**Kick-off: mobile palletizing cell**

Our food and household-goods customers run short batches on several packing lines and still stack cartons by hand. We will offer a palletizing cell that moves from line to line: a collaborative robot arm on a cart, with its gripper, pallet stops, operator console and a short infeed conveyor. We plan 150 a year, at a build cost of no more than 30,000 euros each.

**Work**
- Cartons of about 300 x 200 x 200 mm, up to 5 kg each, at 6 a minute.
- The arm is rated for 20 kg at the tool flange, tool included. The flange is ISO 9409-1-50-4-M6, so that customers can fit their own tools.
- Two Euro pallets to EN 13698-1 (1200 x 800 x 144 mm), so that one can be changed while the other fills. Loads reach 1.5 m above the floor, pallet included.
- A stop or a power cut must not drop a carton.

**Site**
- With both pallets in place, the cell stands on 3.0 x 2.6 m of floor. The arm's sweep and the supply lines are not counted.
- No floor anchors. The goods lift limits the whole cell to 550 kg.
- The cart is moved with a pallet jack: 550 mm over its forks, 85 mm high when lowered.
- The customer's line delivers at 800 mm. It must be held whenever the cell cannot take cartons.
- Supplies are one 230 V, 16 A outlet and air at 6 bar.
- Halls are at 5 to 40 °C, with carton dust and occasional splashes. The arm's joints are to meet IP54.

**People and life**
- Operators change pallets beside the running arm without a fence, so contact must be limited to ISO/TS 15066.
- Two-shift use, 20,000 hours.

Choice of processes and suppliers is open.

# The design

**What the pallets ask of the arm**

The lowest carton stands at 144 mm and the highest ends at 1,500 mm. Gripper and carton take 354 mm below the tool flange, and the flange lies 121 mm beyond J5. Over a pallet J5 therefore works between about 620 and 1,775 mm. I put J2 at 1,180 mm, near the middle, so a fixed pedestal does and no lifting column is needed.

With a pallet on each side, 970 mm apart, the farthest single carton is centred 1.30 m from J1. J5 must then reach √(1.30² + 0.60²) = 1.43 m. Links of 845 and 734 mm give 1.58 m. Two pallets end to end on one side would put the last carton 1.58 m out and 0.56 m down, or 1.68 m away, which is out of reach.

The infeed lies across the front and the console closes the rear, out of the carton path.

**Two cartons at a time**

Single picks would leave 10 s a cycle; pairs leave 20 s. The arm is called when two photocells see a pair against the stop bar.

Eight 60 mm suction cups form two zones of four, one zone per carton. Four cups rated at 95 N hold 380 N against a carton's 49 N. Site air feeds two ejectors, which are lighter on the wrist than a pump. They suck unless told to release, so a power cut leaves the cartons held while the air lasts. The gripper weighs about 7 kg by estimate; with 10 kg of cartons that stays within 20 kg.

**Standing without anchors**

The 550 kg limit leaves little room for ballast. Cart, arm and tool come to about 410 kg. J1's peak torque is 1,032 N m, and the feet stand about 0.67 m from the middle, so they need a friction of 1,032 / (410 x 9.81 x 0.67) = 0.38. Bare steel soles can't be relied on for that, so each has a 3 mm rubber pad.

To the rear, feet under the runners' ends would resist only 410 x 9.81 x 0.412 = 1,657 N m, 8% above J2's peak of 1,534. The rear feet therefore stand at the console's rear corners, 650 mm behind J1, and resist 410 x 9.81 x 0.65 = 2,614 N m. A cross beam under the plinth carries them, and two struts tie it to the nearest cross member.

Sideways, the four feet have their tipping line 0.37 m from J1 and resist 410 x 9.81 x 0.37 = 1,488 N m, less than J2's peak. Screw feet under the outer ends of the pallet rails, 1,160 mm out, move the tipping line on each side to about 0.65 m from J1. At J2's peak such a foot has to bear only (1,534 - 1,488) / 0.77 = 60 N, but a slender rail would let the cart rock first. So the rails are 4 mm thick and 72 mm deep, nearly six times as stiff as 3 mm sheet no deeper than the front beam.

The pedestal is a 180 x 180 x 8 tube. J2's peak bends it by only 5 MPa; the section is for stiffness. Cross members 100 mm above the floor, between runners 680 mm apart, admit the jack.

**Six joints from one kind of cartridge**

Each joint is a hollow strain wave reducer, frameless motor, spring brake and motor encoder ring, built on the bench and pushed into its casting; the output's encoder ring and the boards follow from behind. A spoked torque sensor on every output lets the arm feel contact; motor current alone would be masked by reducer friction.

| Joint | Needed | Rated / peak, N m | Motor at full speed |
|---|---|---|---|
| J1 | about 405 N m to bring 116 kg m², stretched, to 100°/s in 0.5 s | 413 / 1,032 | 2,667 of 2,700 rpm |
| J2 | 673 N m stretched level, of which 20 x 9.81 x 1.70 = 334 is payload | 806 / 1,534 | 2,133 of 2,150 |
| J3 | 251 N m, of which 168 is payload | 336 / 840 | 2,667 of 2,700 |
| J4 | √(51² + 16²) = 53 N m: gripper and cartons held level, and the offset forearm at right angles to them | 67 / 157 | 3,000 of 3,000 |
| J5 | 9.81 x (7 x 0.20 + 10 x 0.375) = 51 N m, gripper and cartons held level | 67 / 157 | 3,000 of 3,000 |
| J6 | about 5 N m to turn the load to 180°/s in 0.25 s | 32 / 81 | 3,000 of 3,000 |

J1's inertia and the arm's share of the J2 and J3 loads are estimates. The rotors' own inertia comes on top for J1 and J6 and is left to the peak torque. J2's brake holds 8 x 160 = 1,280 N m before losses.

**J4 needs bearings of its own**

The overhanging forearm tilts J4 by an estimated 295 N m at J3's rated torque and 410 N m in a braked stop. The crossed rollers of a size 25 reducer are good for about 258. A size 32 would bear it, but is over 140 mm across, and housing and forearm would grow beyond their 124 mm.

I keep size 25 and hang the forearm on two 60 x 85 x 17 taper roller bearings, back to back on a fixed steel spindle inside the forearm's root. A slim drive tube carries torque only. With load centres 34 mm apart, each bearing takes 295 / 0.034 = 8.7 kN. At a capacity of about 46 kN that is some 250 million turns, against 36 million in 20,000 h at 30 rpm. J4 and J5 thus share reducer, motor and the cartridge's turned parts.

**Castings, tube and sheet at 150 a year**

The arm has eight cast shapes. Dies for all of them would not pay back at 150 a year, and milling hollow housings from solid wastes most of the billet. To hold the cost aim they are sand-cast in A356-T6 round one core each, with 2.5 mm of stock where reducers, sensors and J4's hub fit.

The upper arm is a 120 x 5 tube of 6061, bonded, pinned and screwed on 50 mm spigots. At its bored end, where the wall is 4 mm, J2's peak gives 1,534,000 / 40,900 = 37.5 MPa before the screw holes. Beside a hole that about trebles, to 113 MPa against a yield of 240.

Caps and wrist guards are moulded in PC-ABS and ABS with 1° of draft. The chassis is welded S235 section and plate, and its arm seat is faced after welding. The walls of cabinet and console are 2.5 mm DC01, laser-cut and mostly folded; hatch and desk are stainless. Pallet guides and rails, which pallets scrape, are bare stainless, 3 and 4 mm thick.

**An infeed that keeps fingers out**

Seven belts run over a polyethylene bed at 800 mm. Five cartons drag 25 x 9.81 x 0.3 = 74 N, or 3.8 N m at the pulleys; the bought worm gearmotor gives 25.

The bed's noses follow the pulleys at 4 mm, and a bar inside the loop at each end and a pan under the tail close the other nips. Two screws fix the bed at its middle. Its corners slide with 2 mm of room, because it grows about 1.4 mm more than the steel over 20 K. The infeed stands on castors and is bolted to the pallet rails.

**Wires and air through a turning arm**

The controller in the cabinet supplies 48 V and 50 A. Power and data run from drive board to drive board through the hollow joints, tied at both ends of each bore so that twist does not reach the plugs. Air and gripper signals run outside in one hose with slack loops, and a rotary feed-through takes J6's turning.

A socket on the cabinet gives the customer's line 24 V only while it may send cartons, and carries two stop contacts.

**Building and reaching it again**

The chassis is welded, machined and coated first. Console, controller and cabinet follow and are wired from above before the deck closes. The arm is built from the foot outward: cartridge, seal, sensor, boards, next link. At J4, drive tube and spindle go on before the flange screws, then the bearing hub, nut and sensor.

Caps, at the wrist under the guards, open the drive boards of J2 to J6; for J1's, the arm must come off its pedestal. Doors and service panels open the cabinet, and the controller lifts out sideways.

**Against the brief**

The model doesn't yet have the air receiver, non-return valve, pressure switch, foot switches, filters and splash covers that are called for below.

- Cost: not costed; parts, tooling and assembly have still to be priced against the 30,000 euros. Sand casting, folded sheet and shared joint parts serve it. Ten moulded shapes are the first to revisit.
- Cartons and 20 kg: static torque met on every joint, with the tool counted in. A gripper added on top of 20 kg leaves J2 no margin.
- Six a minute: to be tested.
- Pallets and 1.5 m: reach met, 1.43 of 1.58 m.
- Held cartons: missed. Stops don't drop them, nor do power cuts while the air lasts, but lost air pressure does. Before release the cart needs an air receiver behind a non-return valve, and a pressure switch that has the arm set its load down at once. The two ejectors draw 2 x 140 / 60 = 4.7 Nl/s, so a receiver of 10 litres would lose about 0.47 bar a second. How long the arm takes to set its load down at its capped speed, and how low the pressure may fall, have to be worked out before the receiver's size and place can be. Without power the arm can't set anything down, so how long the site's air holds the cartons once its compressor stops must still be checked.
- Floor: met, 2.57 x 2.27 of 3.0 x 2.6 m.
- Unanchored: to be tested. Straight to the rear, tipping resistance is 70% above J2's peak. Sideways it depends on the outer feet being screwed down, and on the one bolt that holds each rail near the beam's end. Nothing in the model stops the arm from running with a foot up: each foot needs a switch that does, and the bolt's load has to be worked out.
- Mass: about 490 kg by estimate; to be weighed.
- Jack: met, 610 mm clear for its 550 between the rear feet, the narrowest place, and 95 mm high for its 85 under the front beam, the lowest. Where the sensor leads cross from the runners to the plinth they pass only just above the raised forks, and must be tied up close. With its rails on, the cart is 2.5 m wide, so narrow doors mean unbolting them.
- Line: met, 800 mm with a hold signal.
- Supplies: not yet shown. 14.5 A at 230 V leaves under a tenth of the outlet's 16 A, and the controller's 2 s at 100 A take 48 x 100 / 230 = 21 A before losses, so the draw must be worked out against the breaker's curve. The ejectors need 5.5 of the site's 6 bar; what regulator, hoses and swivel lose at 280 Nl/min is still to be calculated.
- Tool flange: met, ISO 9409-1-50-4-M6: spigot 63 mm, recess 31.5 mm, four M6 and a 6 mm pin hole on a 50 mm circle.
- IP54 and 5 to 40 °C: joints have lip seals and cap gaskets; to be tested. The cabinet's fan grille and air inlets are open slots, and need filters and splash covers that aren't in the model yet.
- Contact limits: to be tested with each tool. At J1's 100°/s the stretched arm's flange moves at 1.70 x 1.745 = 2.97 m/s with 116 / 1.70² = 40 kg behind it, too hard a blow for any of the limits. The controller therefore caps the speed of every point of arm and tool, safely monitored: at 0.25 m/s as delivered, which leaves 0.5 x 40 x 0.25² = 1.3 J of the blow's 176 J, and higher only as far as the tests allow. At 0.25 m/s the 20 s for a pair allow at most 5 m of travel, so whether six a minute can then be kept has to be shown.
- 20,000 h: J4's bearings meet it by calculation; the rest is to be tested.

J4's hub costs some stiffness, and its sensor also reads 1 to 2 N m of bearing friction. The gripper leaves J5 less than its bare travel.

design.py (build123d, millimetres) builds the pieces and their assembly, and ends with product, the parts list, where each made piece names the folder of its shop programs. Its other words: bodies: what moves as one, the first standing still; joins: how the copies of a body hold; joints: a tree, each at 0 in the pose drawn; stops: copies that meet at the end of a range; couples: gears, screws, belts and cables; order: each copy with the way it comes from, and how far; show: about six seconds of the product at work; beside: lies by the product; yearly: how many are made in a year; spec: the ratings, loads, sizes and flows of such a product; drives: what moves each axis; tools: tool points with their payload; harnesses: wires and cables with their ends, holds and runs, cut to length. Part 1 of 6:

FILE: design.py
"""Mobile palletizing cell: a six-axis 20 kg collaborative arm on a cart, with its vacuum gripper, pallet stops and infeed."""

import functools
import math
from collections import defaultdict, namedtuple
from dataclasses import dataclass, replace

from build123d import *


# ---------------------------------------------------------------- axes and pose
MOUNT_Z = 835  # the arm's mounting face
SHOULDER_Z = 345  # J2 above it
UPPER_ARM = 845  # J2 to J3
FOREARM = 734  # J3 to J5
HAND = 121  # J5 to the tool flange
UPPER_ARM_SIDE = 238  # the tube beside J1
ELBOW_SIDE = 10  # J4 beside J1
FOREARM_SIDE = 193  # the forearm's neck beside J4
YAW, LEAN, BEND = 6.5, 26, 98  # J1, J2 and J3, from upright
POSE = (YAW, LEAN, BEND, 0, 180 - LEAN - BEND, YAW)  # the tool hangs plumb, square to the infeed
# Each way from upright, for the bare arm. In the cell the controller keeps arm and gripper off the cart and off each other
TRAVEL = (360, 130, 160, 360, 360, 360)
SPEED = (100, 80, 100, 180, 180, 180)  # degrees a second

# ---------------------------------------------------------------- fits and screws
LEAD = 0.5  # lead-in chamfer
EDGE_BREAK = 0.3  # brushed off the cut edges of sheet and plate that lie open to the hand
FINGER_HOLE = 15  # on smaller holes the break isn't drawn
SLIP = 0.04  # play of a pilot
BOND = 0.06  # play of a bonded seat
PITCH = {3: 0.5, 4: 0.7, 5: 0.8, 6: 1, 8: 1.25, 10: 1.5, 12: 1.75, 16: 2}
CLEAR = {3: 3.4, 4: 4.5, 5: 5.5, 6: 6.6, 8: 9, 10: 11, 12: 13.5, 16: 18}
CAP_HEAD = {3: (5.5, 2.5), 4: (7, 3), 5: (8.5, 4), 6: (10, 5), 8: (13, 6), 10: (16, 8)}  # ISO 4762: head, key
BUTTON_HEAD = {4: (7.6, 2.5), 5: (9.5, 3), 6: (10.5, 4), 8: (14, 5)}  # ISO 7380: head, key
SUNK_HEAD = 2.24  # ISO 10642: head over thread
NUT = {4: (7, 3.2), 5: (8, 4.7), 6: (10, 5.2), 8: (13, 6.8), 10: (16, 8.4)}  # ISO 4032: flats, height
LOCK_NUT = {4: 5, 8: 9.2, 10: 11.4}  # ISO 10511: height over the insert
RIVET_NUT = {4: (6, 11), 5: (7, 13), 6: (9, 15), 8: (11, 19), 10: (13, 23)}  # hole, length
G14, G14_PITCH = 13.16, 1.337  # ISO 228 G1/4

UP = (Align.CENTER, Align.CENTER, Align.MIN)
DOWN = (Align.CENTER, Align.CENTER, Align.MAX)
FLIP = Rot(180, 0, 0)


def sin(degrees):
    return math.sin(math.radians(degrees))


def cos(degrees):
    return math.cos(math.radians(degrees))


def tan(degrees):
    return math.tan(math.radians(degrees))


def facing(at, out, x=None):
    """A place whose z points along out."""
    return Plane(at, x_dir=x, z_dir=out).location


def circle_of(count, diameter, z, start=0, down=False):
    """Places on a bolt circle round z."""
    turns = [start + 360 * k / count for k in range(count)]
    return [Pos(diameter / 2 * cos(a), diameter / 2 * sin(a), z) * (FLIP if down else Pos()) for a in turns]


def radial(count, diameter, z, start=0):
    """Places round a cylinder, looking outward."""
    return [Rot(0, 0, start + 360 * k / count) * Pos(diameter / 2, 0, z) * Rot(0, 90, 0) for k in range(count)]


def lifted(places, height):
    return [p * Pos(0, 0, height) for p in places]


def within(frame, places):
    return [frame * p for p in places]


# A pattern of like holes. Each place lies on the face, its z pointing out of the work.
Holes = namedtuple("Holes", "places d depth tap pitch thread sink ream through", defaults=(0, 0, 0, 0, False, False))


def drilled(places, d, depth):
    return Holes(places, d, depth, through=True)


def countersunk(places, m, depth):
    return Holes(places, CLEAR[m], depth, sink=round(SUNK_HEAD * m, 2), through=True)


def reamed(places, d, depth):
    return Holes(places, d, depth, ream=True)


def tapped(places, m, thread, through=False, pitch=None):
    pitch = pitch or PITCH[m]
    core = round((m - pitch) * 20) / 20
    return Holes(places, core, thread if through else thread + 3 * pitch, m, pitch, thread, through=through)


def riveted(places, m, sheet):
    """The holes for rivet nuts."""
    return drilled(places, RIVET_NUT[m][0], sheet)


def drill(*patterns):
    """Cuts hole patterns in the part being built."""
    for holes in patterns:
        with BuildPart(mode=Mode.PRIVATE) as tool:
            with Locations((0, 0, 0.5)):
                Cylinder(holes.d / 2, holes.depth + 0.5, align=DOWN)
                if holes.tap:
                    Cylinder(holes.tap / 2, holes.thread + 0.5, align=DOWN)
                if holes.sink:
                    Cone(0, holes.sink / 2 + 0.5, holes.sink / 2 + 0.5, align=DOWN)
            if holes.ream and not holes.through:
                with Locations((0, 0, -holes.depth)):
                    Cone(0, holes.d / 2, 0.3 * holes.d, align=DOWN)
        add([p * tool.part for p in holes.places], mode=Mode.SUBTRACT)


def turned(profile):
    """The solid of a closed profile of (radius, z) round z."""
    with BuildPart(mode=Mode.PRIVATE) as solid:
        with BuildSketch(Plane.XZ):
            with BuildLine():
                Polyline(*profile, close=True)
            make_face()
        revolve(axis=Axis.Z)
    return solid.part


def make_ring(outer, inner, height, z=0):
    with BuildPart(mode=Mode.PRIVATE) as ring:
        with BuildSketch(Plane.XY.offset(z)):
            Circle(outer / 2)
            Circle(inner / 2, mode=Mode.SUBTRACT)
        extrude(amount=height)
    return ring.part


def folded(plane, corners, t, length):
    """Sheet of thickness t, bent with an inner radius of t; it lies to the left of the corners and runs along the plane's z."""
    points = [Vector(*c) for c in corners]
    left = [Vector(0, 0, 1).cross(b - a).normalized() for a, b in zip(points, points[1:])]
    other = [p + (a + b) * (t / (1 + a.dot(b))) for p, a, b in zip(points, left[:1] + left, left + left[-1:])]
    with BuildPart(mode=Mode.PRIVATE) as sheet:
        with BuildSketch(plane) as profile:
            Polygon(*points, *other[::-1], align=None)
            for k in range(1, len(points) - 1):
                outer, inner = (points[k], other[k])[::1 if left[k - 1].cross(left[k]).Z > 0 else -1]
                fillet(profile.vertices().sort_by_distance(inner)[0], t)
                fillet(profile.vertices().sort_by_distance(outer)[0], 2 * t)
        extrude(amount=length, dir=plane.z_dir)
    return sheet.part


def brushed(sheet, t, size):
    """Sheet of thickness t with its outline and cut-outs broken by size on both faces; a size of 0 leaves it as the laser cuts it."""
    if not size:
        return sheet
    normals = defaultdict(list)
    with BuildPart(mode=Mode.PRIVATE) as part:
        add(sheet)
        for side in part.faces():
            for line in side.edges().filter_by(GeomType.LINE):
                normals[line].append(side.normal_at(line @ 0.5))
        lines = [line for line, n in normals.items() if abs(n[0].dot(n[-1])) < 0.01 and abs(line.length - t) > 0.01]
        chamfer(lines + [rim for rim in part.edges().filter_by(GeomType.CIRCLE) if rim.is_closed and 2 * rim.radius > FINGER_HOLE], size)
    return part.part


BoxTube = namedtuple("BoxTube", "w h wall length holes", defaults=((),))


def make_box_tube(tube):
    """Cold-formed hollow section to EN 10219, along x about its middle."""
    with BuildPart() as part:
        with BuildSketch(Plane.YZ):
            RectangleRounded(tube.w, tube.h, 2 * tube.wall)
            RectangleRounded(tube.w - 2 * tube.wall, tube.h - 2 * tube.wall, tube.wall, mode=Mode.SUBTRACT)
        extrude(amount=tube.length / 2, both=True)
        drill(*tube.holes)
    return part.part


def grid(xs, ys, zs, out=(0, 0, 1)):
    return [facing((x, y, z), out) for x in xs for y in ys for z in zs]


def both(value):
    return -value, value


def make_screw(standard, m, length):
    tip = [(0, -length), (0.4 * m, -length), (m / 2, 0.1 * m - length)]
    if standard == "ISO4762":
        (d, key), top = CAP_HEAD[m], m
        head = [(m / 2, 0), (d / 2, 0), (d / 2, 0.9 * m), (d / 2 - 0.1 * m, top)]
    elif standard == "ISO7380":
        (d, key), top = BUTTON_HEAD[m], 0.55 * m
        head = [(m / 2, 0), (d / 2, 0), (d / 2, 0.15 * top), (0.4 * d, 0.6 * top), (0.65 * key, top)]
    else:
        d, key, top = SUNK_HEAD * m, BUTTON_HEAD[m][1], 0
        head = [(m / 2, (m - d) / 2), (d / 2, top)]
    with BuildPart() as screw:
        add(turned(tip + head + [(0, top)]))
        with BuildSketch(Plane.XY.offset(top)):
            RegularPolygon(key / 2, 6, major_radius=False)
        extrude(amount=-0.4 * m, mode=Mode.SUBTRACT)
    return screw.part


def make_set_screw(m, length):
    with BuildPart() as screw:
        Cylinder(m / 2, length, align=DOWN)
        with BuildSketch():
            RegularPolygon(m / 4, 6, major_radius=False)
        extrude(amount=-m / 2, mode=Mode.SUBTRACT)
    return screw.part


def make_nut(m, flats=None, height=None):
    with BuildPart() as nut:
        with BuildSketch():
            RegularPolygon((flats or NUT[m][0]) / 2, 6, major_radius=False)
            Circle(m / 2, mode=Mode.SUBTRACT)
        extrude(amount=height or NUT[m][1])
    return nut.part


def make_lock_nut(m):
    flats, height = NUT[m]
    with BuildPart() as nut:
        add(make_nut(m))
        add(turned([(m / 2, height), (0.47 * flats, height), (0.4 * flats, LOCK_NUT[m]), (m / 2, LOCK_NUT[m])]))
    return nut.part


def rivet_thread(m):
    """Where a rivet nut's thread begins and ends, under the sheet's face."""
    return round(1.3 * m - RIVET_NUT[m][1], 1), -RIVET_NUT[m][1]


def make_rivet_nut(m, sheet):
    """As set, flush with the sheet's face on z = 0, and folded to a bead behind the sheet."""
    # Its thin conical head, 1 mm wider than the hole, beds into the deburred edge and is left out
    r, bead, (start, end) = RIVET_NUT[m][0] / 2, 1 + m / 5, rivet_thread(m)
    with BuildPart() as nut:
        add(turned([(r - 0.6, 0), (r, 0), (r, -sheet), (r + bead, -sheet), (r + bead, -sheet - bead), (r, -sheet - bead), (r, end),
                    (m / 2, end), (m / 2, start), (r - 0.6, start)]))
    return nut.part


def make_dowel(d, length):
    with BuildPart() as pin:
        Cylinder(d / 2, length, align=UP)
        chamfer(pin.edges().filter_by(GeomType.CIRCLE), 0.1 * d)
    return pin.part


# ================================================================ joint cartridges
# Each is drawn round z, the output toward +z, with the underside of the reducer's flange at z = 0.
Gear = namedtuple("Gear", "ratio rated peak od flange pcd screws m body depth out_z length bore shaft "
                          "out_d out_pcd out_screws out_m in_d in_pcd in_m grams average", defaults=(0,))
Motor = namedtuple("Motor", "od stack winding gap_d bore rim slots poles torque rpm amps grams")
Brake = namedtuple("Brake", "od length torque grams")
Track = namedtuple("Track", "pairs pole od reader")  # of an encoder ring: pole pairs, their width, outside, radius of its reader
Carrier = namedtuple("Carrier", "bore leg bearing pad")  # between its legs, their width; bore, outside and width; middle, width and length
Tail = namedtuple("Tail", "name journal seat end flats bore tube tube_wall output_track motor_track board posts header carrier bundle")

LARGE = Tail("large", journal=30, seat=42, end=29, flats=27.5, bore=25, tube=23, tube_wall=1.5,
             output_track=Track(32, 2, 45, 18.4), motor_track=Track(64, 1.5, 65, 28.8), board=116, posts=106, header=31,
             carrier=Carrier(96, 40, (25, 32, 4), (-23, 22, 84)), bundle=10)
SMALL = Tail("small", journal=20, seat=32, end=19, flats=18, bore=16, tube=15, tube_wall=1,
             output_track=Track(32, 1.28, 30, 11.2), motor_track=Track(64, 1.28, 56, 24.3), board=76, posts=67, header=27,
             carrier=Carrier(59, 24, (15, 21, 4), (-12.5, 7, 28)), bundle=6)
WRIST_BRAKE = Brake(56, 15.5, 1.2, (190, 25))
BEARING_WIDTH = 7
JOURNAL_FIT, SEAT_FIT = 0.007, 0.015  # k5, and H7 so that the wave spring can slide the outer ring
FLAT_PLAY = 0.2  # off the shaft's flats, so that the brake's hub floats on them
AIR_GAP = 0.6
SHIELD_PLATE, SHIELD_PILOT, SHIELD_BOSS = 7.5, 2.5, 2  # the boss centres the board carrier
WAVE_SPRING = 1  # fitted height, from 2.5 free; the washer is drawn without its waves
ENCODER_ROOM, ENCODER_GAP = 14.5, 1.4  # brake to board; rings to board, which leaves 0.5 over the readers
TRACK_WIDTH, RING_LIP, OUTPUT_RING_T, RING_PITCH = 7.5, 1, 4, 0.5  # the output's ring is screwed on the cable tube
HUB_SEAT, HUB_SCREW, HUB_TOP, HUB_WALL = 5.6, 9, 12, 3.5  # of the motor's ring, from its face
BOARD, BOARD_SPACER, CARRIER_FLOOR = 1.6, 3, 6  # a board stands on spacers on each side of the carrier's floor
BOARD_GAP = CARRIER_FLOOR + 2 * BOARD_SPACER
CARRIER_SCREW, CARRIER_GRIP, PAD_T = 30, 25, 3.5  # the thermal pad is squeezed to the spacers' height
POST_START, BRAKE_START, SHIELD_START, LEG_START = 90, 30, 0, 45  # where the screw circles begin; the phase leads leave at 180
ENCODER_START, BRAKE_LEADS = LEG_START + 60, LEG_START + 80  # both lie between two of the carrier's legs
TONGUE_H, TONGUE_TIE, GUIDE_PEG, GUIDE_PLAY = 28, 22, 3, 0.3  # of the cable guide; the heights are over the drive board
NOTCH_W, NOTCH_DEPTH = 14, 5  # in the boards' rims, for the leads
RUN_GAP = 1  # between two links
BAND_T, BAND_WALL = 1.5, 2  # depth of its seat, and its own wall
SEAL_WALL, SEAL_LIP, SEAL_PRESS, SEAL_SQUEEZE = 2, 4, 0.2, 0.3
SPOKES, FOIL, GAUGE = 6, 0.3, (1.6, 3)  # a gauge's pad: along the spoke, and across it
GROOVE_W = 10  # for the phase leads
CLOCK_PIN, CLOCK_PIN_LENGTH = 3, 8


@dataclass(frozen=True)
class Size:
    """One size of joint, and the stations of its stack."""

    name: int | str
    shell: float  # across the housing
    gear: Gear
    motor: Motor
    brake: Brake
    tail: Tail
    sleeve: float  # across the motor sleeve's pilot
    lip: float  # thickness of its flange
    shield_m: int
    flange_screw: int  # lengths
    rotor_screw: int
    sensor_screw: int
    sensor_d: float
    sensor_t: float
    window: tuple  # middle diameter, width and corner radius of the windows between the sensor's spokes
    spoke: float
    rim_screws: int
    rim_m: int
    lead_hole: float = 8  # in the sleeve, for the phase leads
    lead_groove: float = 0  # in sleeve and end shield, where the housing's throat leaves the phase leads no room
    kin: "Size" = None  # the size whose end shield, board carrier, seal and band it shares
    twin: "Size" = None  # the size whose reducer and motor it shares
    spindle: float = 0  # height of the rim of a spindle, where one is screwed on over the reducer's flange

    label = property(lambda s: f"{s.name} long" if s.twin else s.name)
    face = property(lambda s: s.gear.out_z - 3 + s.spindle)  # the housing's front face
    seal_z = property(lambda s: s.gear.flange + s.spindle)
    clamped = property(lambda s: s.gear.flange + s.spindle / 2)  # under the flange screws' heads
    mouth = property(lambda s: s.face + RUN_GAP)  # where sensor and next link begin
    sensor_top = property(lambda s: s.mouth + s.sensor_t)
    rim_row = property(lambda s: (s.sensor_t - 1) / 2)  # the radial screws, from the mouth
    rim_play = property(lambda s: round(s.sensor_d / 1600, 2))  # the screws draw the socket onto the rim
    rim_length = property(lambda s: 2 * s.rim_m + (4 if s.spindle else 2))  # longer in an aluminium hub
    register = property(lambda s: s.window[0] - s.window[1] - 4)  # the sensor lies on the reducer by its hub only
    half_step = property(lambda s: 180 / s.gear.screws)
    input_z = property(lambda s: s.gear.out_z + 1 - s.gear.length)
    drum_z = property(lambda s: s.input_z - s.rotor_screw + 4)
    stack_z = property(lambda s: s.drum_z + 2.5)  # rear face of the laminations
    lead_z = property(lambda s: s.stack_z - s.motor.winding / 2 - 2)
    sleeve_end = property(lambda s: s.stack_z - s.motor.winding - 7)
    sleeve_rear = property(lambda s: s.motor.od + 2 * s.shield_m + 8)
    shield_pcd = property(lambda s: s.motor.od + s.shield_m + 3)
    shield_pilot = property(lambda s: s.motor.od - 2 * (s.motor.rim - 1))
    bearing_z = property(lambda s: s.sleeve_end + SHIELD_PILOT - BEARING_WIDTH)
    brake_z = property(lambda s: s.sleeve_end - SHIELD_PLATE)
    shaft_flats = property(lambda s: s.tail.flats - FLAT_PLAY)
    brake_end = property(lambda s: s.brake_z - s.brake.length)
    encoder_z = property(lambda s: s.brake_end - ENCODER_ROOM)  # front faces of the two boards
    drive_z = property(lambda s: s.encoder_z - BOARD - BOARD_GAP)
    ring_z = property(lambda s: s.encoder_z + ENCODER_GAP)  # faces of the two encoder rings
    carrier_foot = property(lambda s: s.brake_z + SHIELD_BOSS)
    carrier_floor = property(lambda s: s.encoder_z - BOARD - BOARD_SPACER)
    carrier_back = property(lambda s: s.carrier_floor - CARRIER_FLOOR)


# Sizes 40 to 50 are of the high-torque series; 40 and 50 are of the slimmer cup type, 45 and the wrist's of the hat type.
# With 20 kg and the arm stretched level, J2 carries 673 N m and J3 251; over the pallet's far corner J2 carries 562.
S45 = Size(45, 204, Gear(160, 523, 1147, 195, 16, 180, 18, 6, 160, 44, 32, 85, 52, 62, 134, 100, 12, 8, 70, 61, 4, (6800, 2000, 860)),
           Motor(115, 25, 6.5, 87, 72, 2.8, 24, 28, 4.3, 2700, 24, (920, 367)), Brake(92, 25.5, 8, (880, 90)), LARGE,
           sleeve=168, lip=5, shield_m=4, flange_screw=30, rotor_screw=35, sensor_screw=25,
           sensor_d=188, sensor_t=16, window=(138, 18, 3.2), spoke=5, rim_screws=18, rim_m=5)
S50 = replace(S45, name=50, sleeve=170, rotor_screw=60, spoke=7, lead_hole=10.5, kin=S45,
              gear=S45.gear._replace(rated=611, average=1096, peak=1534, body=163, depth=50, length=91, grams=(7300, 2150, 950)),
              motor=S45.motor._replace(stack=50, torque=8.4, rpm=2150, amps=36, grams=(1600, 690)))
S40 = Size(40, 154, Gear(160, 382, 841, 147, 11, 135, 18, 5, 120, 38, 25, 71, 44, 52, 97, 72, 12, 6, 62, 53, 4, (3500, 1050, 480)),
           Motor(102, 25, 6, 76, 62, 2.5, 24, 28, 3.5, 2700, 20, (720, 290)), Brake(78, 20.5, 4, (480, 60)), LARGE,
           sleeve=125, lip=5, shield_m=3, flange_screw=25, rotor_screw=35, sensor_screw=20,
           sensor_d=140, sensor_t=14, window=(100, 14, 2.7), spoke=5, rim_screws=18, rim_m=5)
S25 = Size(25, 124, Gear(100, 67, 157, 115, 9, 102, 12, 4, 90, 27.5, 21, 55.5, 29, 35, 76, 57, 12, 4, 42, 35.5, 3, (1428, 420, 200)),
           Motor(70, 18, 5, 51, 40, 2, 18, 20, 1.25, 3000, 9, (270, 112)), WRIST_BRAKE, SMALL,
           sleeve=94, lip=4, shield_m=3, flange_screw=20, rotor_screw=30, sensor_screw=14,
           sensor_d=112, sensor_t=12, window=(78, 10, 2.2), spoke=2.5, rim_screws=12, rim_m=4)
S25_LONG = replace(S25, spindle=10, flange_screw=25, kin=S25, twin=S25)  # J4: the cartridge of J5, behind a floating hub
S20 = Size(20, 104, Gear(100, 40, 82, 95, 8, 84, 12, 3, 74, 25.5, 19, 51.5, 21, 26, 62, 46, 8, 4, 34, 27.5, 3, (938, 276, 120)),
           Motor(60, 10, 4.5, 43, 33, 1.8, 18, 20, 0.5, 3000, 5, (138, 54)), WRIST_BRAKE, SMALL,
           sleeve=78, lip=3, shield_m=3, flange_screw=16, rotor_screw=20, sensor_screw=14,
           sensor_d=92, sensor_t=12, window=(64, 8, 2.2), spoke=1.5, rim_screws=6, rim_m=4, lead_groove=4)
OVERLOAD = 2.5  # a motor's peak torque over its rated one
EFFICIENCY = {160: 0.6, 100: 0.65}  # of a strain wave unit, by ratio


def flange_circle(s, z):
    return circle_of(s.gear.screws, s.gear.pcd, z, s.half_step)


def output_threads(s):
    g = s.gear
    return tapped(circle_of(g.out_screws, g.out_pcd, g.out_z), g.out_m, 1.5 * g.out_m, through=True)


def input_threads(s):
    return tapped(circle_of(6, s.gear.in_pcd, s.input_z, down=True), s.gear.in_m, 5.5, through=True)


def make_reducer_case(s):
    g = s.gear
    with BuildPart() as case:
        add(make_ring(g.body, g.shaft + 0.2, g.depth + s.face, -g.depth))
        chamfer(case.edges().filter_by(GeomType.CIRCLE).group_by(SortBy.RADIUS)[-1], 0.8)
        add(make_ring(g.od, g.body - 1, g.flange))
        with Locations((0, 0, 2)):  # the output turns in here, on crossed rollers
            Cylinder(g.out_d / 2 + 0.1, g.out_z, align=UP, mode=Mode.SUBTRACT)
        drill(drilled(flange_circle(s, g.flange), CLEAR[g.m], g.flange))
    return case.part


def make_reducer_output(s):
    g = s.gear
    with BuildPart() as output:
        add(make_ring(s.register, g.shaft + 0.9, g.out_z - 2.1, 2.1))
        chamfer(output.edges().group_by(Axis.Z)[-1], LEAD)
        add(make_ring(g.out_d, s.register - 2, s.face - 2.1, 2.1))
        drill(output_threads(s))
    return output.part


def make_wave_generator(s):
    g = s.gear
    with BuildPart() as shaft:
        add(make_ring(g.shaft, g.bore, g.length, s.input_z))
        add(make_ring(g.in_d, g.bore, -g.depth - 0.4 - s.input_z, s.input_z))
        chamfer(shaft.edges().group_by(Axis.Z)[0].sort_by(SortBy.RADIUS)[-1], LEAD)
        drill(input_threads(s))
    return shaft.part


def make_stator(s):
    m = s.motor
    outer, inner = m.od - 2 * m.rim, m.gap_d + 2.6
    with BuildPart() as stator:
        add(make_ring(m.od, m.gap_d, m.stack))
        add(make_ring(outer, inner, m.stack + 2 * m.winding, -m.winding))
        with Locations((0, 0, -m.winding), (0, 0, m.stack + m.winding)):
            with PolarLocations((outer + inner) / 4, m.slots, 180 / m.slots):  # between the coils
                Box((outer - inner) / 2 + 2, 1, 1.5 * m.winding, mode=Mode.SUBTRACT)
    return stator.part


def make_magnet_ring(s):
    m = s.motor
    with BuildPart() as rotor:
        add(make_ring(m.gap_d - 2 * AIR_GAP, m.bore, m.stack + 4, -2))
        with PolarLocations(m.gap_d / 2 - AIR_GAP, m.poles):  # between the magnets
            Box(4, 0.5, 3 * m.stack, mode=Mode.SUBTRACT)
    return rotor.part


def motor_sleeve_profile(s):
    g, pilot = s.gear, s.sleeve / 2 - 0.1
    gear_bore, stator_bore, step = (g.body + SLIP) / 2, (s.motor.od + BOND) / 2, -g.depth - 1.5
    return [(gear_bore + LEAD, 0), (g.od / 2, 0), (g.od / 2, -s.lip), (pilot, -s.lip), (pilot, step - 3), (pilot - 1, step - 4),
            (s.sleeve_rear / 2, step - 4), (s.sleeve_rear / 2, s.sleeve_end), (s.shield_pilot / 2 + LEAD, s.sleeve_end),
            (s.shield_pilot / 2, s.sleeve_end + LEAD), (s.shield_pilot / 2, s.stack_z), (stator_bore, s.stack_z),
            (stator_bore, step - LEAD), (stator_bore + LEAD, step), (gear_bore, step), (gear_bore, -LEAD)]


def motor_sleeve_holes(s):
    return [drilled(flange_circle(s, 0), CLEAR[s.gear.m], s.lip),
            tapped(circle_of(6, s.shield_pcd, s.sleeve_end, SHIELD_START + 15, down=True), s.shield_m, 2 * s.shield_m + 3),
            drilled(radial(1, s.sleeve_rear, s.lead_z, 180), s.lead_hole, 12)]


def groove_middle(s):
    """Where the round floor of the leads' groove has its axis."""
    return s.lead_groove - (s.sleeve_rear + GROOVE_W) / 2


def lead_groove(s):
    """The phase leads lie in it while the cartridge is pushed into its housing."""
    with BuildPart(mode=Mode.PRIVATE) as groove:
        with BuildSketch(Plane.XY.offset(s.lead_z)):
            SlotCenterPoint((groove_middle(s) - GROOVE_W, 0), (groove_middle(s), 0), GROOVE_W)
        extrude(amount=s.brake_z - s.lead_z)
    return groove.part


def make_motor_sleeve(s):
    with BuildPart() as sleeve:
        add(turned(motor_sleeve_profile(s)))
        if s.lead_groove:
            add(lead_groove(s), mode=Mode.SUBTRACT)
        drill(*motor_sleeve_holes(s))
    return sleeve.part


def rotor_shaft_profile(s, grinding_stock=0):
    t, socket, drum = s.tail, (s.gear.in_d + SLIP) / 2, (s.motor.bore - BOND) / 2
    top, collar, shoulder = s.input_z + 3, s.stack_z + s.motor.stack + 2, s.bearing_z + BEARING_WIDTH
    journal, end, tip = (t.journal + JOURNAL_FIT) / 2, (t.end - SLIP) / 2, s.ring_z + HUB_SEAT
    return [(socket + LEAD, top), (socket + 2.5, top), (socket + 2.5, collar), (drum, collar), (drum, s.drum_z),
            (journal + 0.8, s.drum_z), (journal + 0.8, shoulder), (journal + grinding_stock, shoulder), (journal + grinding_stock, s.bearing_z),
            (end, s.bearing_z - 1), (end, tip + 0.3), (end - 0.3, tip), (t.bore / 2, tip), (t.bore / 2, s.input_z),
            (socket, s.input_z), (socket, top - LEAD)]


def rotor_shaft_holes(s):
    return [drilled(circle_of(6, s.gear.in_pcd, s.input_z), s.gear.in_m + 0.2, s.input_z - s.drum_z)]


def make_rotor_shaft(s):
    with BuildPart() as shaft:
        add(turned(rotor_shaft_profile(s)))
        drill(*rotor_shaft_holes(s))
        with Locations((0, 0, s.brake_z)):
            with PolarLocations(s.shaft_flats / 2 + 2, 2):  # two flats drive the brake's hub and the encoder's
                Box(4, s.tail.end, 2 * s.brake.length, align=DOWN, mode=Mode.SUBTRACT)
    return shaft.part


def end_shield_profile(s):
    t, pilot, rim = s.tail, (s.shield_pilot - SLIP) / 2, max(s.sleeve_rear, s.tail.posts + 8) / 2
    top, floor, seat = s.sleeve_end + SHIELD_PILOT, s.bearing_z - WAVE_SPRING, (t.seat + SEAT_FIT) / 2
    boss = (t.carrier.bore - SLIP) / 2
    return [(seat + LEAD, top), (pilot - LEAD, top), (pilot, top - LEAD), (pilot, s.sleeve_end), (rim, s.sleeve_end),
            (rim, s.carrier_foot), (boss, s.carrier_foot), (boss, s.brake_z), (t.seat / 2 - 3, s.brake_z), (t.seat / 2 - 3, floor),
            (seat, floor), (seat, top - LEAD)]


def end_shield_holes(s):
    return [drilled(circle_of(6, s.shield_pcd, s.carrier_foot, SHIELD_START + 15, down=True), CLEAR[s.shield_m], SHIELD_PLATE - SHIELD_BOSS),
            tapped(circle_of(3, s.brake.od - 8, s.brake_z, BRAKE_START, down=True), 3, SHIELD_PLATE + SHIELD_PILOT, through=True),
            tapped(circle_of(3, s.tail.posts, s.carrier_foot, LEG_START, down=True), 3, SHIELD_PLATE + SHIELD_PILOT - SHIELD_BOSS, through=True)]


def make_end_shield(s):
    with BuildPart() as shield:
        add(turned(end_shield_profile(s)))
        if s.lead_groove:
            add(lead_groove(s), mode=Mode.SUBTRACT)
        drill(*end_shield_holes(s))
    return shield.part


def make_bearing_ring(bore, outside, width, inner):
    balls, ball = (bore + outside) / 2, (outside - bore) / 4
    with BuildPart() as ring:
        add(make_ring(*((balls - 0.05, bore) if inner else (outside, balls + 0.05)), width))
        chamfer(ring.edges().filter_by(GeomType.CIRCLE), 0.3)
        if inner:  # the row of balls
            add(make_ring(balls + ball, balls - 1, ball, (width - ball) / 2))
        else:
            add(make_ring(balls + ball + 0.05, balls - 1, ball + 0.05, (width - ball - 0.05) / 2), mode=Mode.SUBTRACT)
    return ring.part


def wire_way(tail):
    """The bore through which the wires cross a joint."""
    return tail.tube - 2 * tail.tube_wall


def carrier_profile(s):
    t, (_, outside, width) = s.tail, s.tail.carrier.bearing
    bore, seat, lip, shoulder = t.carrier.bore / 2, (outside + BOND) / 2, (wire_way(t) + 1) / 2, s.carrier_floor - width
    return [(bore + LEAD, s.carrier_foot), (t.board / 2, s.carrier_foot), (t.board / 2, s.carrier_back + LEAD), (t.board / 2 - LEAD, s.carrier_back),
            (lip, s.carrier_back), (lip, shoulder - 0.5), (outside / 2 - 1, shoulder - 0.5), (outside / 2 - 1, shoulder), (seat, shoulder),
            (seat, s.carrier_floor - 0.3), (seat + 0.3, s.carrier_floor), (bore, s.carrier_floor), (bore, s.carrier_foot - LEAD)]


def guide_peg(tail):
    """Where the cable guide is keyed into the carrier's floor."""
    return 0, tail.carrier.bearing[1] / 2 + GUIDE_PEG + 1


def board_places(s, z, start=POST_START, down=True):
    return circle_of(3, s.tail.posts, z, start, down)


def carrier_holes(s):
    length, back = s.carrier_foot - s.carrier_back, Pos(0, 0, s.carrier_back) * FLIP
    threads = board_places(s, s.carrier_back) + board_places(s, s.carrier_back, ENCODER_START)
    return {"leg screws": drilled(board_places(s, s.carrier_foot, LEG_START, False), CLEAR[3], CARRIER_GRIP),
            "counterbores": Holes(board_places(s, s.carrier_back, LEG_START), CAP_HEAD[3][0] + 0.5, length - CARRIER_GRIP),
            "board screws": tapped(threads, 3, CARRIER_FLOOR, through=True), "header": drilled([back * Pos(s.tail.header, 0)], 9, CARRIER_FLOOR),
            "guide peg": drilled([back * Pos(*guide_peg(s.tail))], GUIDE_PEG, CARRIER_FLOOR)}


def make_board_carrier(s):
    """A stool over the brake. Its floor holds the cable tube's rear bearing and both boards, and its legs lead the drive's heat into the joint."""
    # From the power stage to the end shield: 1.5 K/W in the large joints and 6 in the small, which is 35 K at J2's rated current
    t = s.tail
    with BuildPart() as carrier:
        add(turned(carrier_profile(s)))
        with BuildSketch(Plane.XY.offset(s.carrier_floor)):
            Circle(t.board)
            with PolarLocations(t.posts / 2, 3, LEG_START):
                Rectangle(t.board / 2, t.carrier.leg, mode=Mode.SUBTRACT)
        extrude(amount=s.carrier_foot - s.carrier_floor, mode=Mode.SUBTRACT)
        drill(*carrier_holes(s).values())
    return carrier.part


def make_cable_guide(tail):
    """It lines the holes of carrier and drive board, and is caught between the two; the wires are tied to its tongue. The carrier's back is z = 0."""
    way, board = wire_way(tail) / 2, BOARD_SPACER + BOARD
    neck, foot, collar, top, tie = way - GUIDE_PLAY / 2, way + (1 - GUIDE_PLAY) / 2, way + 1.5, board + TONGUE_H, board + TONGUE_TIE
    with BuildPart() as guide:
        add(turned([(0, -1.5), (foot, -1.5), (foot, 0), (collar, 0), (collar, BOARD_SPACER), (neck, BOARD_SPACER), (neck, tie - 3),
                    (neck - 0.6, tie - 2.5), (neck - 0.6, tie + 2.5), (neck, tie + 3), (neck, top), (0, top)]))
        with BuildSketch():
            SlotCenterPoint(Vector(guide_peg(tail)) / 2, guide_peg(tail), 2 * GUIDE_PEG)
        extrude(amount=1)
        with Locations(guide_peg(tail)):
            Cylinder((GUIDE_PEG - GUIDE_PLAY) / 2, 4, align=DOWN)
        with BuildSketch(Plane.XY.offset(-1.5)) as passage:
            Circle(neck - 1)
            with Locations((-tail.bundle / 2, 0)):
                Rectangle(2 * way, 2 * way, align=(Align.MIN, Align.CENTER), mode=Mode.INTERSECT)
            fillet(passage.vertices(), 1.5)
        extrude(amount=top + 1.5, mode=Mode.SUBTRACT)
        with Locations((-tail.bundle / 2, 0, board + 3)):
            Box(2 * way, 2 * way, TONGUE_H, align=(Align.MIN, Align.CENTER, Align.MIN), mode=Mode.SUBTRACT)
        with Locations((0, 0, -1.5)):  # a bell mouth toward the turning hub
            Cone(way - 0.5, tail.bundle / 2 - 0.5, 8, align=UP, mode=Mode.SUBTRACT)
        fillet(guide.edges().filter_by(Axis.Y).sort_by(Axis.Z)[-1], 1.5)
    return guide.part


def make_brake_body(brake, tail):
    """Counter plate, armature and coil, with the room of the disc between them; z points away from the end shield."""
    with BuildPart() as body:
        add(make_ring(brake.od, tail.end + 7, brake.length))
        add(make_ring(brake.od - 15, tail.end, 3.2, 2.5), mode=Mode.SUBTRACT)
        add(make_ring(brake.od + 1, brake.od - 2, 3.2, 2.5), mode=Mode.SUBTRACT)
        drill(drilled(circle_of(3, brake.od - 8, brake.length, -BRAKE_START), CLEAR[3], brake.length))
    return body.part


def make_brake_disc(brake, tail):
    """It floats on the shaft's flats, between armature and counter plate."""
    with BuildPart() as disc:
        Cylinder(tail.end / 2 + 3, 10, align=UP)
        add(make_ring(brake.od - 17, tail.end, 3, 2.6))
        with BuildSketch():
            Circle(tail.end / 2)
            Rectangle(tail.flats + SLIP, tail.end + 1, mode=Mode.INTERSECT)
        extrude(amount=10, mode=Mode.SUBTRACT)
    return disc.part


def hub_thread(tail):
    return tapped(radial(1, tail.end + 2 * HUB_WALL, HUB_SCREW), 3, HUB_WALL + 0.4, through=True)


def make_motor_encoder_ring(tail):
    """A cup that seats on the rotor shaft's end; its magnetised rim lies round the output's ring and level with it."""
    # The field of such fine poles has died away two pole widths off, and each reader is three or more from the other ring
    hub, outer = tail.end / 2, tail.motor_track.od / 2
    inner, front, back = outer - TRACK_WIDTH, HUB_SEAT - RING_LIP, HUB_SEAT + 0.5
    with BuildPart() as ring:
        add(turned([(inner, 0), (outer, 0), (outer, back), (hub + HUB_WALL, back), (hub + HUB_WALL, HUB_TOP), (hub, HUB_TOP),
                    (hub, HUB_SEAT), (tail.bore / 2, HUB_SEAT), (tail.bore / 2, front), (inner, front)]))
        drill(hub_thread(tail))
    return ring.part


def make_output_encoder_ring(tail):
    """Its lip seats on the cable tube's end, and its journal reaches through the encoder board into the carrier's bearing."""
    journal, _, width = tail.carrier.bearing
    reach, r, way = ENCODER_GAP + BOARD + BOARD_SPACER + width, (journal - JOURNAL_FIT) / 2, wire_way(tail) / 2
    with BuildPart() as ring:
        add(turned([(tail.tube / 2, OUTPUT_RING_T), (tail.output_track.od / 2, OUTPUT_RING_T), (tail.output_track.od / 2, 0), (r, 0),
                    (r, 0.3 - reach), (r - 0.3, -reach), (way, -reach), (way, RING_LIP), (tail.tube / 2, RING_LIP)]))
    return ring.part


def torque_sensor_profile(s):
    g, t, rim = s.gear, s.tail, (s.sensor_d - s.rim_play) / 2
    pilot, seat, way = (s.register + SLIP) / 2, (t.tube + 0.1) / 2, t.tube / 2 - t.tube_wall
    floor = g.out_z + 2 if g.shaft else g.out_z
    recess = [(g.shaft / 2 + 2, g.out_z), (g.shaft / 2 + 2, floor)] if g.shaft else []  # for the wave generator's end
    return [(way + 1, s.sensor_top), (rim - LEAD, s.sensor_top), (rim, s.sensor_top - LEAD), (rim, s.mouth), (pilot + LEAD, s.mouth),
            (pilot, s.mouth + LEAD), (pilot, g.out_z), *recess,
            (seat + LEAD, floor), (seat, floor + LEAD), (seat, s.sensor_top - 2), (way, s.sensor_top - 2), (way, s.sensor_top - 1)]


def torque_sensor_holes(s):
    g, small = s.gear, s is S25_SMALL
    return [drilled(circle_of(g.out_screws, g.out_pcd, s.sensor_top), CLEAR[g.out_m], s.sensor_t - 2),
            tapped(radial(s.rim_screws, s.sensor_d, s.mouth + s.rim_row), s.rim_m, s.rim_m + 3, through=small),
            tapped([tie_post_place(s)], 3, s.sensor_t if small else s.sensor_t - 2, through=True)]


def tie_post_place(s):
    """The cables are tied to a post on the hub, so that they twist in the bore only."""
    if s is S25_SMALL:  # its hub is full of screws, so the post stands on the rim, on the side to which the forearm swings out
        return Rot(0, 0, s.half_step) * Pos((s.sensor_d + s.window[0] + s.window[1]) / 4, 0, s.sensor_top)
    return Rot(0, 0, 180 - 180 / s.gear.out_screws) * Pos(s.tail.tube / 2 + 13, 0, s.sensor_top)


def scallop_width(s):
    return CAP_HEAD[s.gear.m][0] + 1.5


def sensor_windows(s):
    middle, width, corner = s.window
    with BuildSketch(mode=Mode.PRIVATE) as windows:
        Circle((middle + width) / 2)
        Circle((middle - width) / 2, mode=Mode.SUBTRACT)
        with PolarLocations(middle / 2, SPOKES, s.half_step):
            Rectangle(2 * width, s.spoke, mode=Mode.SUBTRACT)
        fillet([v for flank in windows.edges().filter_by(GeomType.LINE) for v in flank.vertices()], corner)
    return windows.sketch


def make_torque_sensor(s):
    """Its spokes are leaves, soft to torque and stiff to tilt; rated torque bends them by 70 to 95 MPa where their root fillets end."""
    windows = sensor_windows(s)
    with BuildPart() as sensor:
        add(turned(torque_sensor_profile(s)))
        with BuildSketch(Plane.XY.offset(s.mouth)):
            add(windows)
            with PolarLocations(s.gear.pcd / 2 + 5, s.gear.screws, s.half_step):  # the flange screws pass through these
                SlotCenterToCenter(10, scallop_width(s))
        extrude(amount=s.sensor_t, mode=Mode.SUBTRACT)
        drill(*torque_sensor_holes(s))
    return sensor.part


def make_torque_board(tail, thickness=BOARD):
    return make_ring(tail.tube + 19, tail.tube - 1, thickness)


def make_gauge_foil(s):
    """A ring of flexible circuit on the sensor's hub, under the torque board, with arms that fold down over four spokes."""
    # The gauges lie on both flanks, where the fillet at the hub ends, and at half height, where tilt doesn't strain them;
    # opposite spokes cancel the rest
    middle, width, corner = s.window
    root = math.sqrt(((middle - width) / 2 + corner) ** 2 - (s.spoke / 2 + corner) ** 2)
    spokes = [Rot(0, 0, s.half_step + 360 / SPOKES * k) * Pos(root, 0) for k in (0, 1, 3, 4)]
    windows = sensor_windows(s)
    with BuildSketch() as open_room:
        add(windows)
        offset(amount=-FOIL)
    with BuildPart() as foil:
        add(make_torque_board(s.tail, FOIL))
        with BuildSketch() as arms:
            with Locations(*spokes):
                Rectangle(root - s.tail.tube / 2 - 3, 1.2, align=(Align.MAX, Align.CENTER))
                Rectangle(GAUGE[0], s.spoke + 2)
            add(open_room.sketch, mode=Mode.SUBTRACT)
        extrude(amount=FOIL)
        with BuildSketch():
            add(arms.sketch)
            add(windows, mode=Mode.INTERSECT)
        extrude(amount=-(s.sensor_t + GAUGE[1]) / 2)
    return foil.part


def cable_tube_length(s):
    return s.sensor_top - 2 - s.ring_z - RING_LIP


def make_cable_tube(s):
    """Bonded into the sensor on a mandrel, so that the bearing at its far end has only 0.1 to draw it true."""
    return make_ring(s.tail.tube, s.tail.tube - 2 * s.tail.tube_wall, cable_tube_length(s))


def make_joint_band(s):
    # Lying free, a band is 3% smaller than its seat; it is drawn and cut only 1 mm smaller
    return make_ring(s.shell, s.shell - 2 * BAND_WALL, s.sensor_t - 0.5)


def make_joint_seal(s):
    """Its sleeve is pressed into the housing's mouth, down to reducer or spindle on z = 0; its lip runs on the next link's end face."""
    r, tip = cartridge_mouth(s).bore / 2, s.mouth - s.seal_z
    with BuildPart() as seal:
        add(turned([(r - SEAL_WALL, 0), (r - LEAD, 0), (r + SEAL_PRESS / 2, 1), (r + SEAL_PRESS / 2, tip - SEAL_LIP), (r - 1.2, tip - SEAL_LIP),
                    (r - 0.1, tip + SEAL_SQUEEZE), (r - 0.8, tip + SEAL_SQUEEZE), (r - SEAL_WALL, tip - SEAL_LIP)]))
    return seal.part


SOCKET_PEGS = ((-36.4, 8.2), (15.5, 21.4), (28.4, -38))  # of the large board's motor and power sockets


def make_drive_board(tail, pegs=()):
    with BuildPart() as board:
        with BuildSketch():
            Circle(tail.board / 2)
            Circle(wire_way(tail) / 2, mode=Mode.SUBTRACT)
            with Locations((-tail.board / 2 - NOTCH_W / 2 + NOTCH_DEPTH, 0)):
                Circle(NOTCH_W / 2, mode=Mode.SUBTRACT)
            with PolarLocations(tail.posts / 2, 3, -POST_START):
                Circle(1.6, mode=Mode.SUBTRACT)
            if pegs:
                with Locations(*pegs):
                    Circle(0.9, mode=Mode.SUBTRACT)
        extrude(amount=BOARD)
    return board.part


def make_encoder_board(tail):
    """Three flats let it pass between the carrier's legs."""
    flat = math.floor(math.sqrt(tail.carrier.bore ** 2 - tail.carrier.leg ** 2) - 0.5) / 2
    with BuildPart() as board:
        with BuildSketch():
            Circle(tail.board / 2)
            RegularPolygon(flat, 3, major_radius=False, rotation=-ENCODER_START, mode=Mode.INTERSECT)
            Circle((tail.carrier.bearing[0] + 1) / 2, mode=Mode.SUBTRACT)
            with PolarLocations(tail.posts / 2, 3, -ENCODER_START):
                Circle(1.6, mode=Mode.SUBTRACT)
        extrude(amount=BOARD)
    return board.part


def make_standoff(length, stud):
    with BuildPart() as post:
        with BuildSketch():
            RegularPolygon(2.75, 6, major_radius=False)
        extrude(amount=length)
        Cylinder(1.5, stud, align=DOWN)
        with Locations((0, 0, length)):
            Hole(1.5, 5.2)
    return post.part


def make_block(length, width, height, radius=0):
    with BuildPart() as block:
        Box(length, width, height, align=UP)
        if radius:
            fillet(block.edges().filter_by(Axis.Z), radius)
    return block.part


# ---------------------------------------------------------------- floating hub of J4
# The forearm's whole weight tilts J4, by more than its reducer's crossed rollers are rated for. So the forearm runs on two taper roller
# bearings, back to back on a fixed spindle, and the reducer turns it through a slim tube that passes on torque only.
Taper = namedtuple("Taper", "number bore outside width cup angle")
TAPER = Taper(32912, 60, 85, 17, 14, 12.5)  # ISO 355
CONE_FIT, CUP_FIT = 0.02, 0.05  # g6, as the cones stand still under the load; P7, as the cups turn under it
SETTING_RING_D, SETTING_RING_T = 67, 3
SPINDLE_SHOULDER, SPINDLE_BORE, SPINDLE_WALL, SPINDLE_FILLET, SPINDLE_PITCH = 34, 54, 2, 0.8, 1
SPINDLE_NUT_D, SPINDLE_NUT_T, SPINDLE_NUT_RIM, SPANNER_PIN = 73, 5, 1, 3
FOREARM_HUB_D, FOREARM_HUB_BORE, FOREARM_HUB_SHOULDER = 92, 86, 78
DRIVE_TUBE_D, DRIVE_TUBE_BORE, DRIVE_TUBE_FILLET, DRIVE_TUBE_PCD = 28, 24, 2, 42
DRIVE_FOOT, DRIVE_HEAD, DRIVE_LIP, DIAPHRAGM = 4, 6, 2, 1.2  # thicknesses of its two flanges, of its pilot, and of the web in the rear one
RING_ZS = [SPINDLE_SHOULDER + k * (SETTING_RING_T + TAPER.width) for k in range(3)]  # of the two setting rings, and of the nut
SPINDLE_END = RING_ZS[-1] + SPINDLE_NUT_T
DRIVE_END = SPINDLE_END + 3
# The drive tube's head stands in for the reducer's output, and carries a sensor that fits the hub's bore.
S25_SMALL = replace(S25, name="25 small", sensor_d=FOREARM_HUB_BORE, sensor_t=10, window=(63, 10, 2.2), spoke=2.7,
                    gear=S25.gear._replace(out_z=DRIVE_END, length=DRIVE_END + 1 - S25.input_z, out_pcd=DRIVE_TUBE_PCD, shaft=0))


def make_taper_ring(inner):
    """The cone's back face lies on z = 0."""
    r, outer, width, front = TAPER.bore / 2, TAPER.outside / 2, TAPER.width, TAPER.width - TAPER.cup

    def raceway(z, play=0):
        return outer - 2.3 - (z - front) * tan(TAPER.angle) - play, z

    if inner:  # the row of rollers
        profile = [(r + 1, 0), (r + 6, 0), (r + 6, front), raceway(front, 0.025), raceway(width - 1, 0.025), (r + 3, width - 1), (r + 3, width),
                   (r + 0.3, width), (r, width - 0.3), (r, 1)]
    else:
        profile = [raceway(front), (outer - 0.3, front), (outer, front + 0.3), (outer, width - 1), (outer - 1, width), raceway(width)]
    with BuildPart() as ring:
        add(turned(profile))
    return ring.part


def spindle_profile():
    """A bell over the reducer, centred on its case. The joint's seal stands on its rim."""
    g, rim = S25.gear, S25_LONG.seal_z
    pilot, journal, bore = (g.body + SLIP) / 2, (TAPER.bore - CONE_FIT) / 2, SPINDLE_BORE / 2
    roof, neck = g.out_z + DRIVE_FOOT + g.out_m + 1, g.body / 2 + SPINDLE_WALL
    slope, root = roof - S25.face, SPINDLE_SHOULDER + 7
    return [(pilot + LEAD, g.flange), (g.od / 2, g.flange), (g.od / 2, rim), (neck, rim), (neck, S25.face + SPINDLE_WALL),
            (neck - slope, roof + SPINDLE_WALL), (neck - slope, SPINDLE_SHOULDER), (journal, SPINDLE_SHOULDER), (journal, SPINDLE_END - 0.7),
            (journal - 0.7, SPINDLE_END), (bore + LEAD, SPINDLE_END), (bore, SPINDLE_END - LEAD), (bore, root + 1), (bore - 1, root),
            (bore - 1, roof), (pilot - slope, roof), (pilot, S25.face), (pilot, g.flange + LEAD)]


def spindle_groove():
    """Outside and inside of the groove in which the flange screws' heads lie."""
    return S25.gear.od - 2 * SPINDLE_WALL, S25.gear.body + 2 * SPINDLE_WALL


def spindle_holes():
    return drilled(flange_circle(S25, S25_LONG.clamped), CLEAR[S25.gear.m], S25_LONG.clamped - S25.gear.flange)


def make_spindle():
    s = S25_LONG
    with BuildPart() as spindle:
        add(turned(spindle_profile()))
        shoulder = spindle.edges().filter_by(GeomType.CIRCLE).filter_by_position(Axis.Z, SPINDLE_SHOULDER, SPINDLE_SHOULDER)
        fillet(shoulder.sort_by(SortBy.RADIUS)[0], SPINDLE_FILLET)
        add(make_ring(*spindle_groove(), s.seal_z - s.clamped, s.clamped), mode=Mode.SUBTRACT)
        drill(spindle_holes())
    return spindle.part


def setting_ring_profile(grinding_stock=0):
    r, outer, top = (TAPER.bore + SLIP) / 2, SETTING_RING_D / 2, SETTING_RING_T + grinding_stock
    return [(r + 1, 0), (outer, 0), (outer, top), (r, top), (r, 1)]


def make_setting_ring():
    """Each is ground to suit: the one on the spindle's shoulder so that the sensor just meets the drive tube, the other for the bearings' preload."""
    with BuildPart() as ring:
        add(turned(setting_ring_profile()))
    return ring.part

def spindle_nut_profile():
    r, land, rim, top = TAPER.bore / 2, SPINDLE_NUT_D / 2, FOREARM_HUB_BORE / 2 - 0.5, SPINDLE_NUT_T
    return [(r, 0), (land, 0), (land, top - SPINDLE_NUT_RIM), (rim, top - SPINDLE_NUT_RIM), (rim, top), (r, top)]


def spindle_nut_holes():
    return drilled(circle_of(4, (TAPER.bore + SPINDLE_NUT_D) / 2, SPINDLE_NUT_T), SPANNER_PIN, SPINDLE_NUT_T)


def make_spindle_nut():
    """It clamps both cones and their setting rings, and its rim keeps the grease off the sensor."""
    with BuildPart() as nut:
        add(turned(spindle_nut_profile()))
        drill(spindle_nut_holes())
    return nut.part


def forearm_hub_profile():
    """Its rim fits the forearm's socket as a sensor's does; the cups bear on the two sides of one shoulder."""
    s, end = S25_LONG, S25_SMALL.sensor_top
    rim, barrel, bore = (s.sensor_d - s.rim_play) / 2, FOREARM_HUB_D / 2, FOREARM_HUB_BORE / 2
    seat, shoulder, rear, front = (TAPER.outside - CUP_FIT) / 2, FOREARM_HUB_SHOULDER / 2, RING_ZS[1], RING_ZS[1] + SETTING_RING_T
    return [(bore + LEAD, s.mouth), (rim, s.mouth), (rim, s.sensor_top - LEAD), (rim - LEAD, s.sensor_top), (barrel + 3, s.sensor_top),
            (barrel, s.sensor_top + 3), (barrel, end - LEAD), (barrel - LEAD, end), (bore + LEAD, end), (bore, end - LEAD),
            (bore, front + TAPER.cup + 1.5), (seat, front + TAPER.cup), (seat, front), (shoulder, front), (shoulder, rear), (seat, rear),
            (seat, rear - TAPER.cup), (bore, rear - TAPER.cup - 1.5), (bore, s.mouth + LEAD)]


def forearm_hub_holes():
    """The threads and the pin hole under the forearm's band, and the holes of the screws that hold the sensor's rim."""
    s, sensor = S25_LONG, S25_SMALL
    pin = rim_holes(s, Pos(0, 0, s.mouth) * FLIP)[1]
    rim, barrel = ((d - FOREARM_HUB_BORE) / 2 + 0.5 for d in (s.sensor_d, FOREARM_HUB_D))
    return [tapped(radial(s.rim_screws, s.sensor_d, s.mouth + s.rim_row), s.rim_m, rim, through=True),
            drilled(lifted(pin.places, 1 - pin.depth), CLOCK_PIN + 0.2, rim),
            countersunk(radial(sensor.rim_screws, FOREARM_HUB_D, sensor.mouth + sensor.rim_row), sensor.rim_m, barrel)]


def make_forearm_hub():
    with BuildPart() as hub:
        add(turned(forearm_hub_profile()))
        drill(*forearm_hub_holes())
    return hub.part


def drive_tube_profile():
    """Before its waist is cut."""
    g, bore, head = S25.gear, DRIVE_TUBE_BORE / 2, S25_SMALL.register / 2
    pilot, rim, web = (S25.register + SLIP) / 2, S25.register / 2 + DRIVE_LIP, (g.out_pcd - CAP_HEAD[g.out_m][0]) / 2 - 1
    rear, top = g.out_z - DRIVE_LIP, g.out_z + DRIVE_FOOT
    return [(pilot + LEAD, rear), (rim, rear), (rim, top), (head, top), (head, DRIVE_END - LEAD), (head - LEAD, DRIVE_END), (bore + LEAD, DRIVE_END),
            (bore, DRIVE_END - LEAD), (bore, top - DIAPHRAGM), (web, top - DIAPHRAGM), (web, g.out_z), (pilot, g.out_z), (pilot, rear + LEAD)]


def drive_tube_waist():
    return S25.gear.out_z + DRIVE_FOOT, DRIVE_END - DRIVE_HEAD


def drive_tube_holes():
    g = S25.gear
    return [drilled(circle_of(g.out_screws, g.out_pcd, g.out_z, down=True), CLEAR[g.out_m], DRIVE_FOOT),
            tapped(circle_of(g.out_screws, DRIVE_TUBE_PCD, DRIVE_END), g.out_m, DRIVE_HEAD, through=True)]


def make_drive_tube():
    """Stiff to torque; the diaphragm in its foot gives way to the hub's tilt."""
    start, end = drive_tube_waist()
    with BuildPart() as tube:
        add(turned(drive_tube_profile()))
        add(make_ring(S25_SMALL.register + 2, DRIVE_TUBE_D, end - start, start), mode=Mode.SUBTRACT)
        fillet([rim for rim in tube.edges().filter_by(GeomType.CIRCLE) if math.isclose(2 * rim.radius, DRIVE_TUBE_D)], DRIVE_TUBE_FILLET)
        drill(*drive_tube_holes())
    return tube.part


# ================================================================ links
# A housing is a barrel round z, its joint at +z, and a branch along +x. A slanted seam parts the cap from the casting.
Mouth = namedtuple("Mouth", "bore depth throat land")  # a machined bore, and the narrower ring behind its floor
Spigot = namedtuple("Spigot", "d length throat screws m row")
Shape = namedtuple("Shape", "barrel crown branch blend")  # (radius, station) rows; crown: station, tilt, edge radius
Housing = namedtuple("Housing", "shape wall seam holds takes socket spigot")

STOCK = 2.5  # cast on faces that are machined
CAP_WALL, GASKET, MOULD_DRAFT = 2.5, 1, 1
GASKET_SHEET = 1.2  # squeezed by a sixth
CAP_SCREW_TURNS, CAP_SCREW_INSET, CAP_BOSS, CAP_FLOOR = (60, 180, 300), 7, 10, 5
CAP_SCREW, CAP_THREAD, CAP_BOSS_DEPTH = 12, 6.5, 12
CAP_SPOT, CAP_SPOT_DEPTH = 5, 1.5  # spot faces in the slanted seam, on which the drill starts square
CAP_STEP, CAP_STEP_AT = 0.6, 16  # the elbow's cap has a second line, beside its seam
TUBE_D = 120
TUBE_WALL, TUBE_SEAT, TUBE_SEAT_DEPTH = 5, 112, 51  # both ends are bored
NECK_SEAT, SPIGOT_PLAY, SPIGOT_PIN = 84, 0.12, 5  # epoxy fills the play, and a pin clocks each spigot
TUBE_SPIGOT = Spigot(TUBE_SEAT - SPIGOT_PLAY, TUBE_SEAT_DEPTH - 1, 90, 10, 6, 12)
NECK_SPIGOT = Spigot(NECK_SEAT - SPIGOT_PLAY, 16, 66, 8, 5, 8)

SHOULDER = Housing(Shape([(102, 122), (102, 84), (102, 20), (100, -30), (93, -75), (79, -112), (58, -146)], (-122, 17, 14),
                         [(102, 137), (102, 118), (100, 90), (95, 50), (86, 0)], 12),
                   5, (-68, 26), holds=None, takes=S45, socket=S50, spigot=None)
J2_HOUSING = Housing(Shape([(102, 100), (102, 34), (103, -20), (101, -70), (94, -112), (79, -152), (56, -190)], (-177, 10, 20),
                           [(66, 126), (66, 120), (69, 100), (76, 60), (82, 0)], 8),
                     5, (-84, 22), holds=S50, takes=None, socket=None, spigot=TUBE_SPIGOT)
J3_HOUSING = Housing(Shape([(77, 100), (77, 50), (80, 5), (79, -35), (72, -70), (58, -100), (36, -130)], (-120, 10, 18),
                           [(66, 100), (66, 94), (67, 75), (69, 45), (70, 0)], 8),
                     4.5, (-62, 22), holds=S40, takes=None, socket=None, spigot=TUBE_SPIGOT)
J4_HOUSING = Housing(Shape([(62, 106), (62, 90), (64, 40), (65, -5), (63, -45), (57, -80), (45, -114)], (-96, 16, 14),
                           [(77, 127), (77, 112), (73, 85), (66, 50), (56, 0)], 12),
                     4, (-59, 25), holds=S25_LONG, takes=None, socket=S40, spigot=None)
J5_HOUSING = Housing(Shape([(62, 85), (62, 0), (61.8, -20), (60.5, -45), (57, -70), (50, -95), (37, -122)], (-112, 10, 12),
                           [(48, 85), (48, 80), (50, 65), (53, 40), (55, 0)], 6),
                     4, (-56, 22), holds=S25, takes=None, socket=None, spigot=NECK_SPIGOT)
J6_HOUSING = Housing(Shape([(52, 74), (52, -20), (52, -45), (51, -68), (48, -88), (44, -104), (37, -122)], (-112, 10, 10),
                           [(62, 107), (62, 94), (58, 72), (51, 42), (43, 0)], 8),
                     4, (-70, 10), holds=S20, takes=None, socket=S25, spigot=None)
HOUSINGS = {"Shoulder": SHOULDER, "J2": J2_HOUSING, "J3": J3_HOUSING, "J4": J4_HOUSING, "J5": J5_HOUSING, "J6": J6_HOUSING}
ALONG_X = Rot(0, 90, 0)


def cartridge_mouth(s):
    return Mouth(s.gear.od + 1, s.face + s.lip, s.sleeve, 2 * s.gear.m + 6)


def sensor_mouth(s):
    return Mouth(s.sensor_d, s.sensor_t, s.sensor_d - 8, 5)


def front_mouth(h):
    return cartridge_mouth(h.holds) if h.holds else sensor_mouth(h.takes)


def front_of(h):
    return Pos(0, 0, h.shape.barrel[0][1])


def branch_end(h):
    return ALONG_X * Pos(0, 0, h.shape.branch[0][1])


def slanted(station, tilt):
    """A plane across the barrel that looks to the rear, and away from the branch."""
    return Plane((0, 0, station), x_dir=(cos(tilt), 0, -sin(tilt)), z_dir=(-sin(tilt), 0, -cos(tilt)))


def flank(rows):
    """The curve that leaves a barrel's or branch's straight end."""
    (r0, z0), (r1, z1), (r2, z2) = rows[-3:]
    last, before = Vector(r2 - r1, z2 - z1).normalized(), Vector(r1 - r0, z1 - z0).normalized()
    return Edge.make_spline([Vector(*p) for p in rows[1:]], [Vector(0, -1), last * 1.5 - before * 0.5])


def spun(rows, wall=0, head=None, extra=0):
    """A body of revolution through rows, or the room a wall inside it; head: that room's own first rows."""
    curve = flank(rows)
    points = [curve @ (k / 8) + (curve % (k / 8)).cross(Vector(0, 0, wall)) for k in range(9)]
    head = head or [(rows[0][0] - wall, rows[0][1] + extra)]
    points = [p for p in points if p.Y < head[-1][1] - 2]
    with BuildPart(mode=Mode.PRIVATE) as body:
        with BuildSketch(Plane.XZ.rotated((0, 0, 180))):
            with BuildLine():
                Polyline((0, head[0][1]), *head, points[0])
                Spline(*points) if wall else add(curve)
                Polyline(points[-1], (0, points[-1].Y), (0, head[0][1]))
            make_face()
        revolve(axis=Axis.Z)
    return body.part


def barrel(shape, wall=0, head=None, extra=0):
    station, tilt, edge = shape.crown
    crown = slanted(station, tilt).offset(-wall)
    with BuildPart(mode=Mode.PRIVATE) as body:
        add(spun(shape.barrel, wall, head, extra))
        split(bisect_by=crown, keep=Keep.BOTTOM)
        fillet(body.faces().filter_by(crown).sort_by(Axis.Z)[0].edges(), edge - wall)
    return body.part


def blended(trunk, limb, radius):
    """Two bodies that run into each other, with a blend where they meet."""
    with BuildPart(mode=Mode.PRIVATE) as body:
        add(trunk)
        add(limb)
        meet = [e for e in body.edges() if max(s.shell().distance_to(e @ 0.4) for s in (trunk, limb)) < 0.01]
        fillet(meet, radius)
    return body.part


def skin(shape, extra=0):
    return blended(barrel(shape, extra=extra), ALONG_X * spun(shape.branch, extra=extra), shape.blend)


def cored_mouth(mouth, front, inner, reach):
    """The first rows of a core: it leaves stock in the mouth, and widens behind the ring to the inner radius."""
    floor, throat = front - mouth.depth, mouth.throat / 2 - STOCK
    return [(mouth.bore / 2 - STOCK, front + reach), (mouth.bore / 2 - STOCK, floor + STOCK + 2), (throat, floor + STOCK),
            (throat, floor - mouth.land), (inner, floor - mouth.land - 0.6 * (inner - throat))]
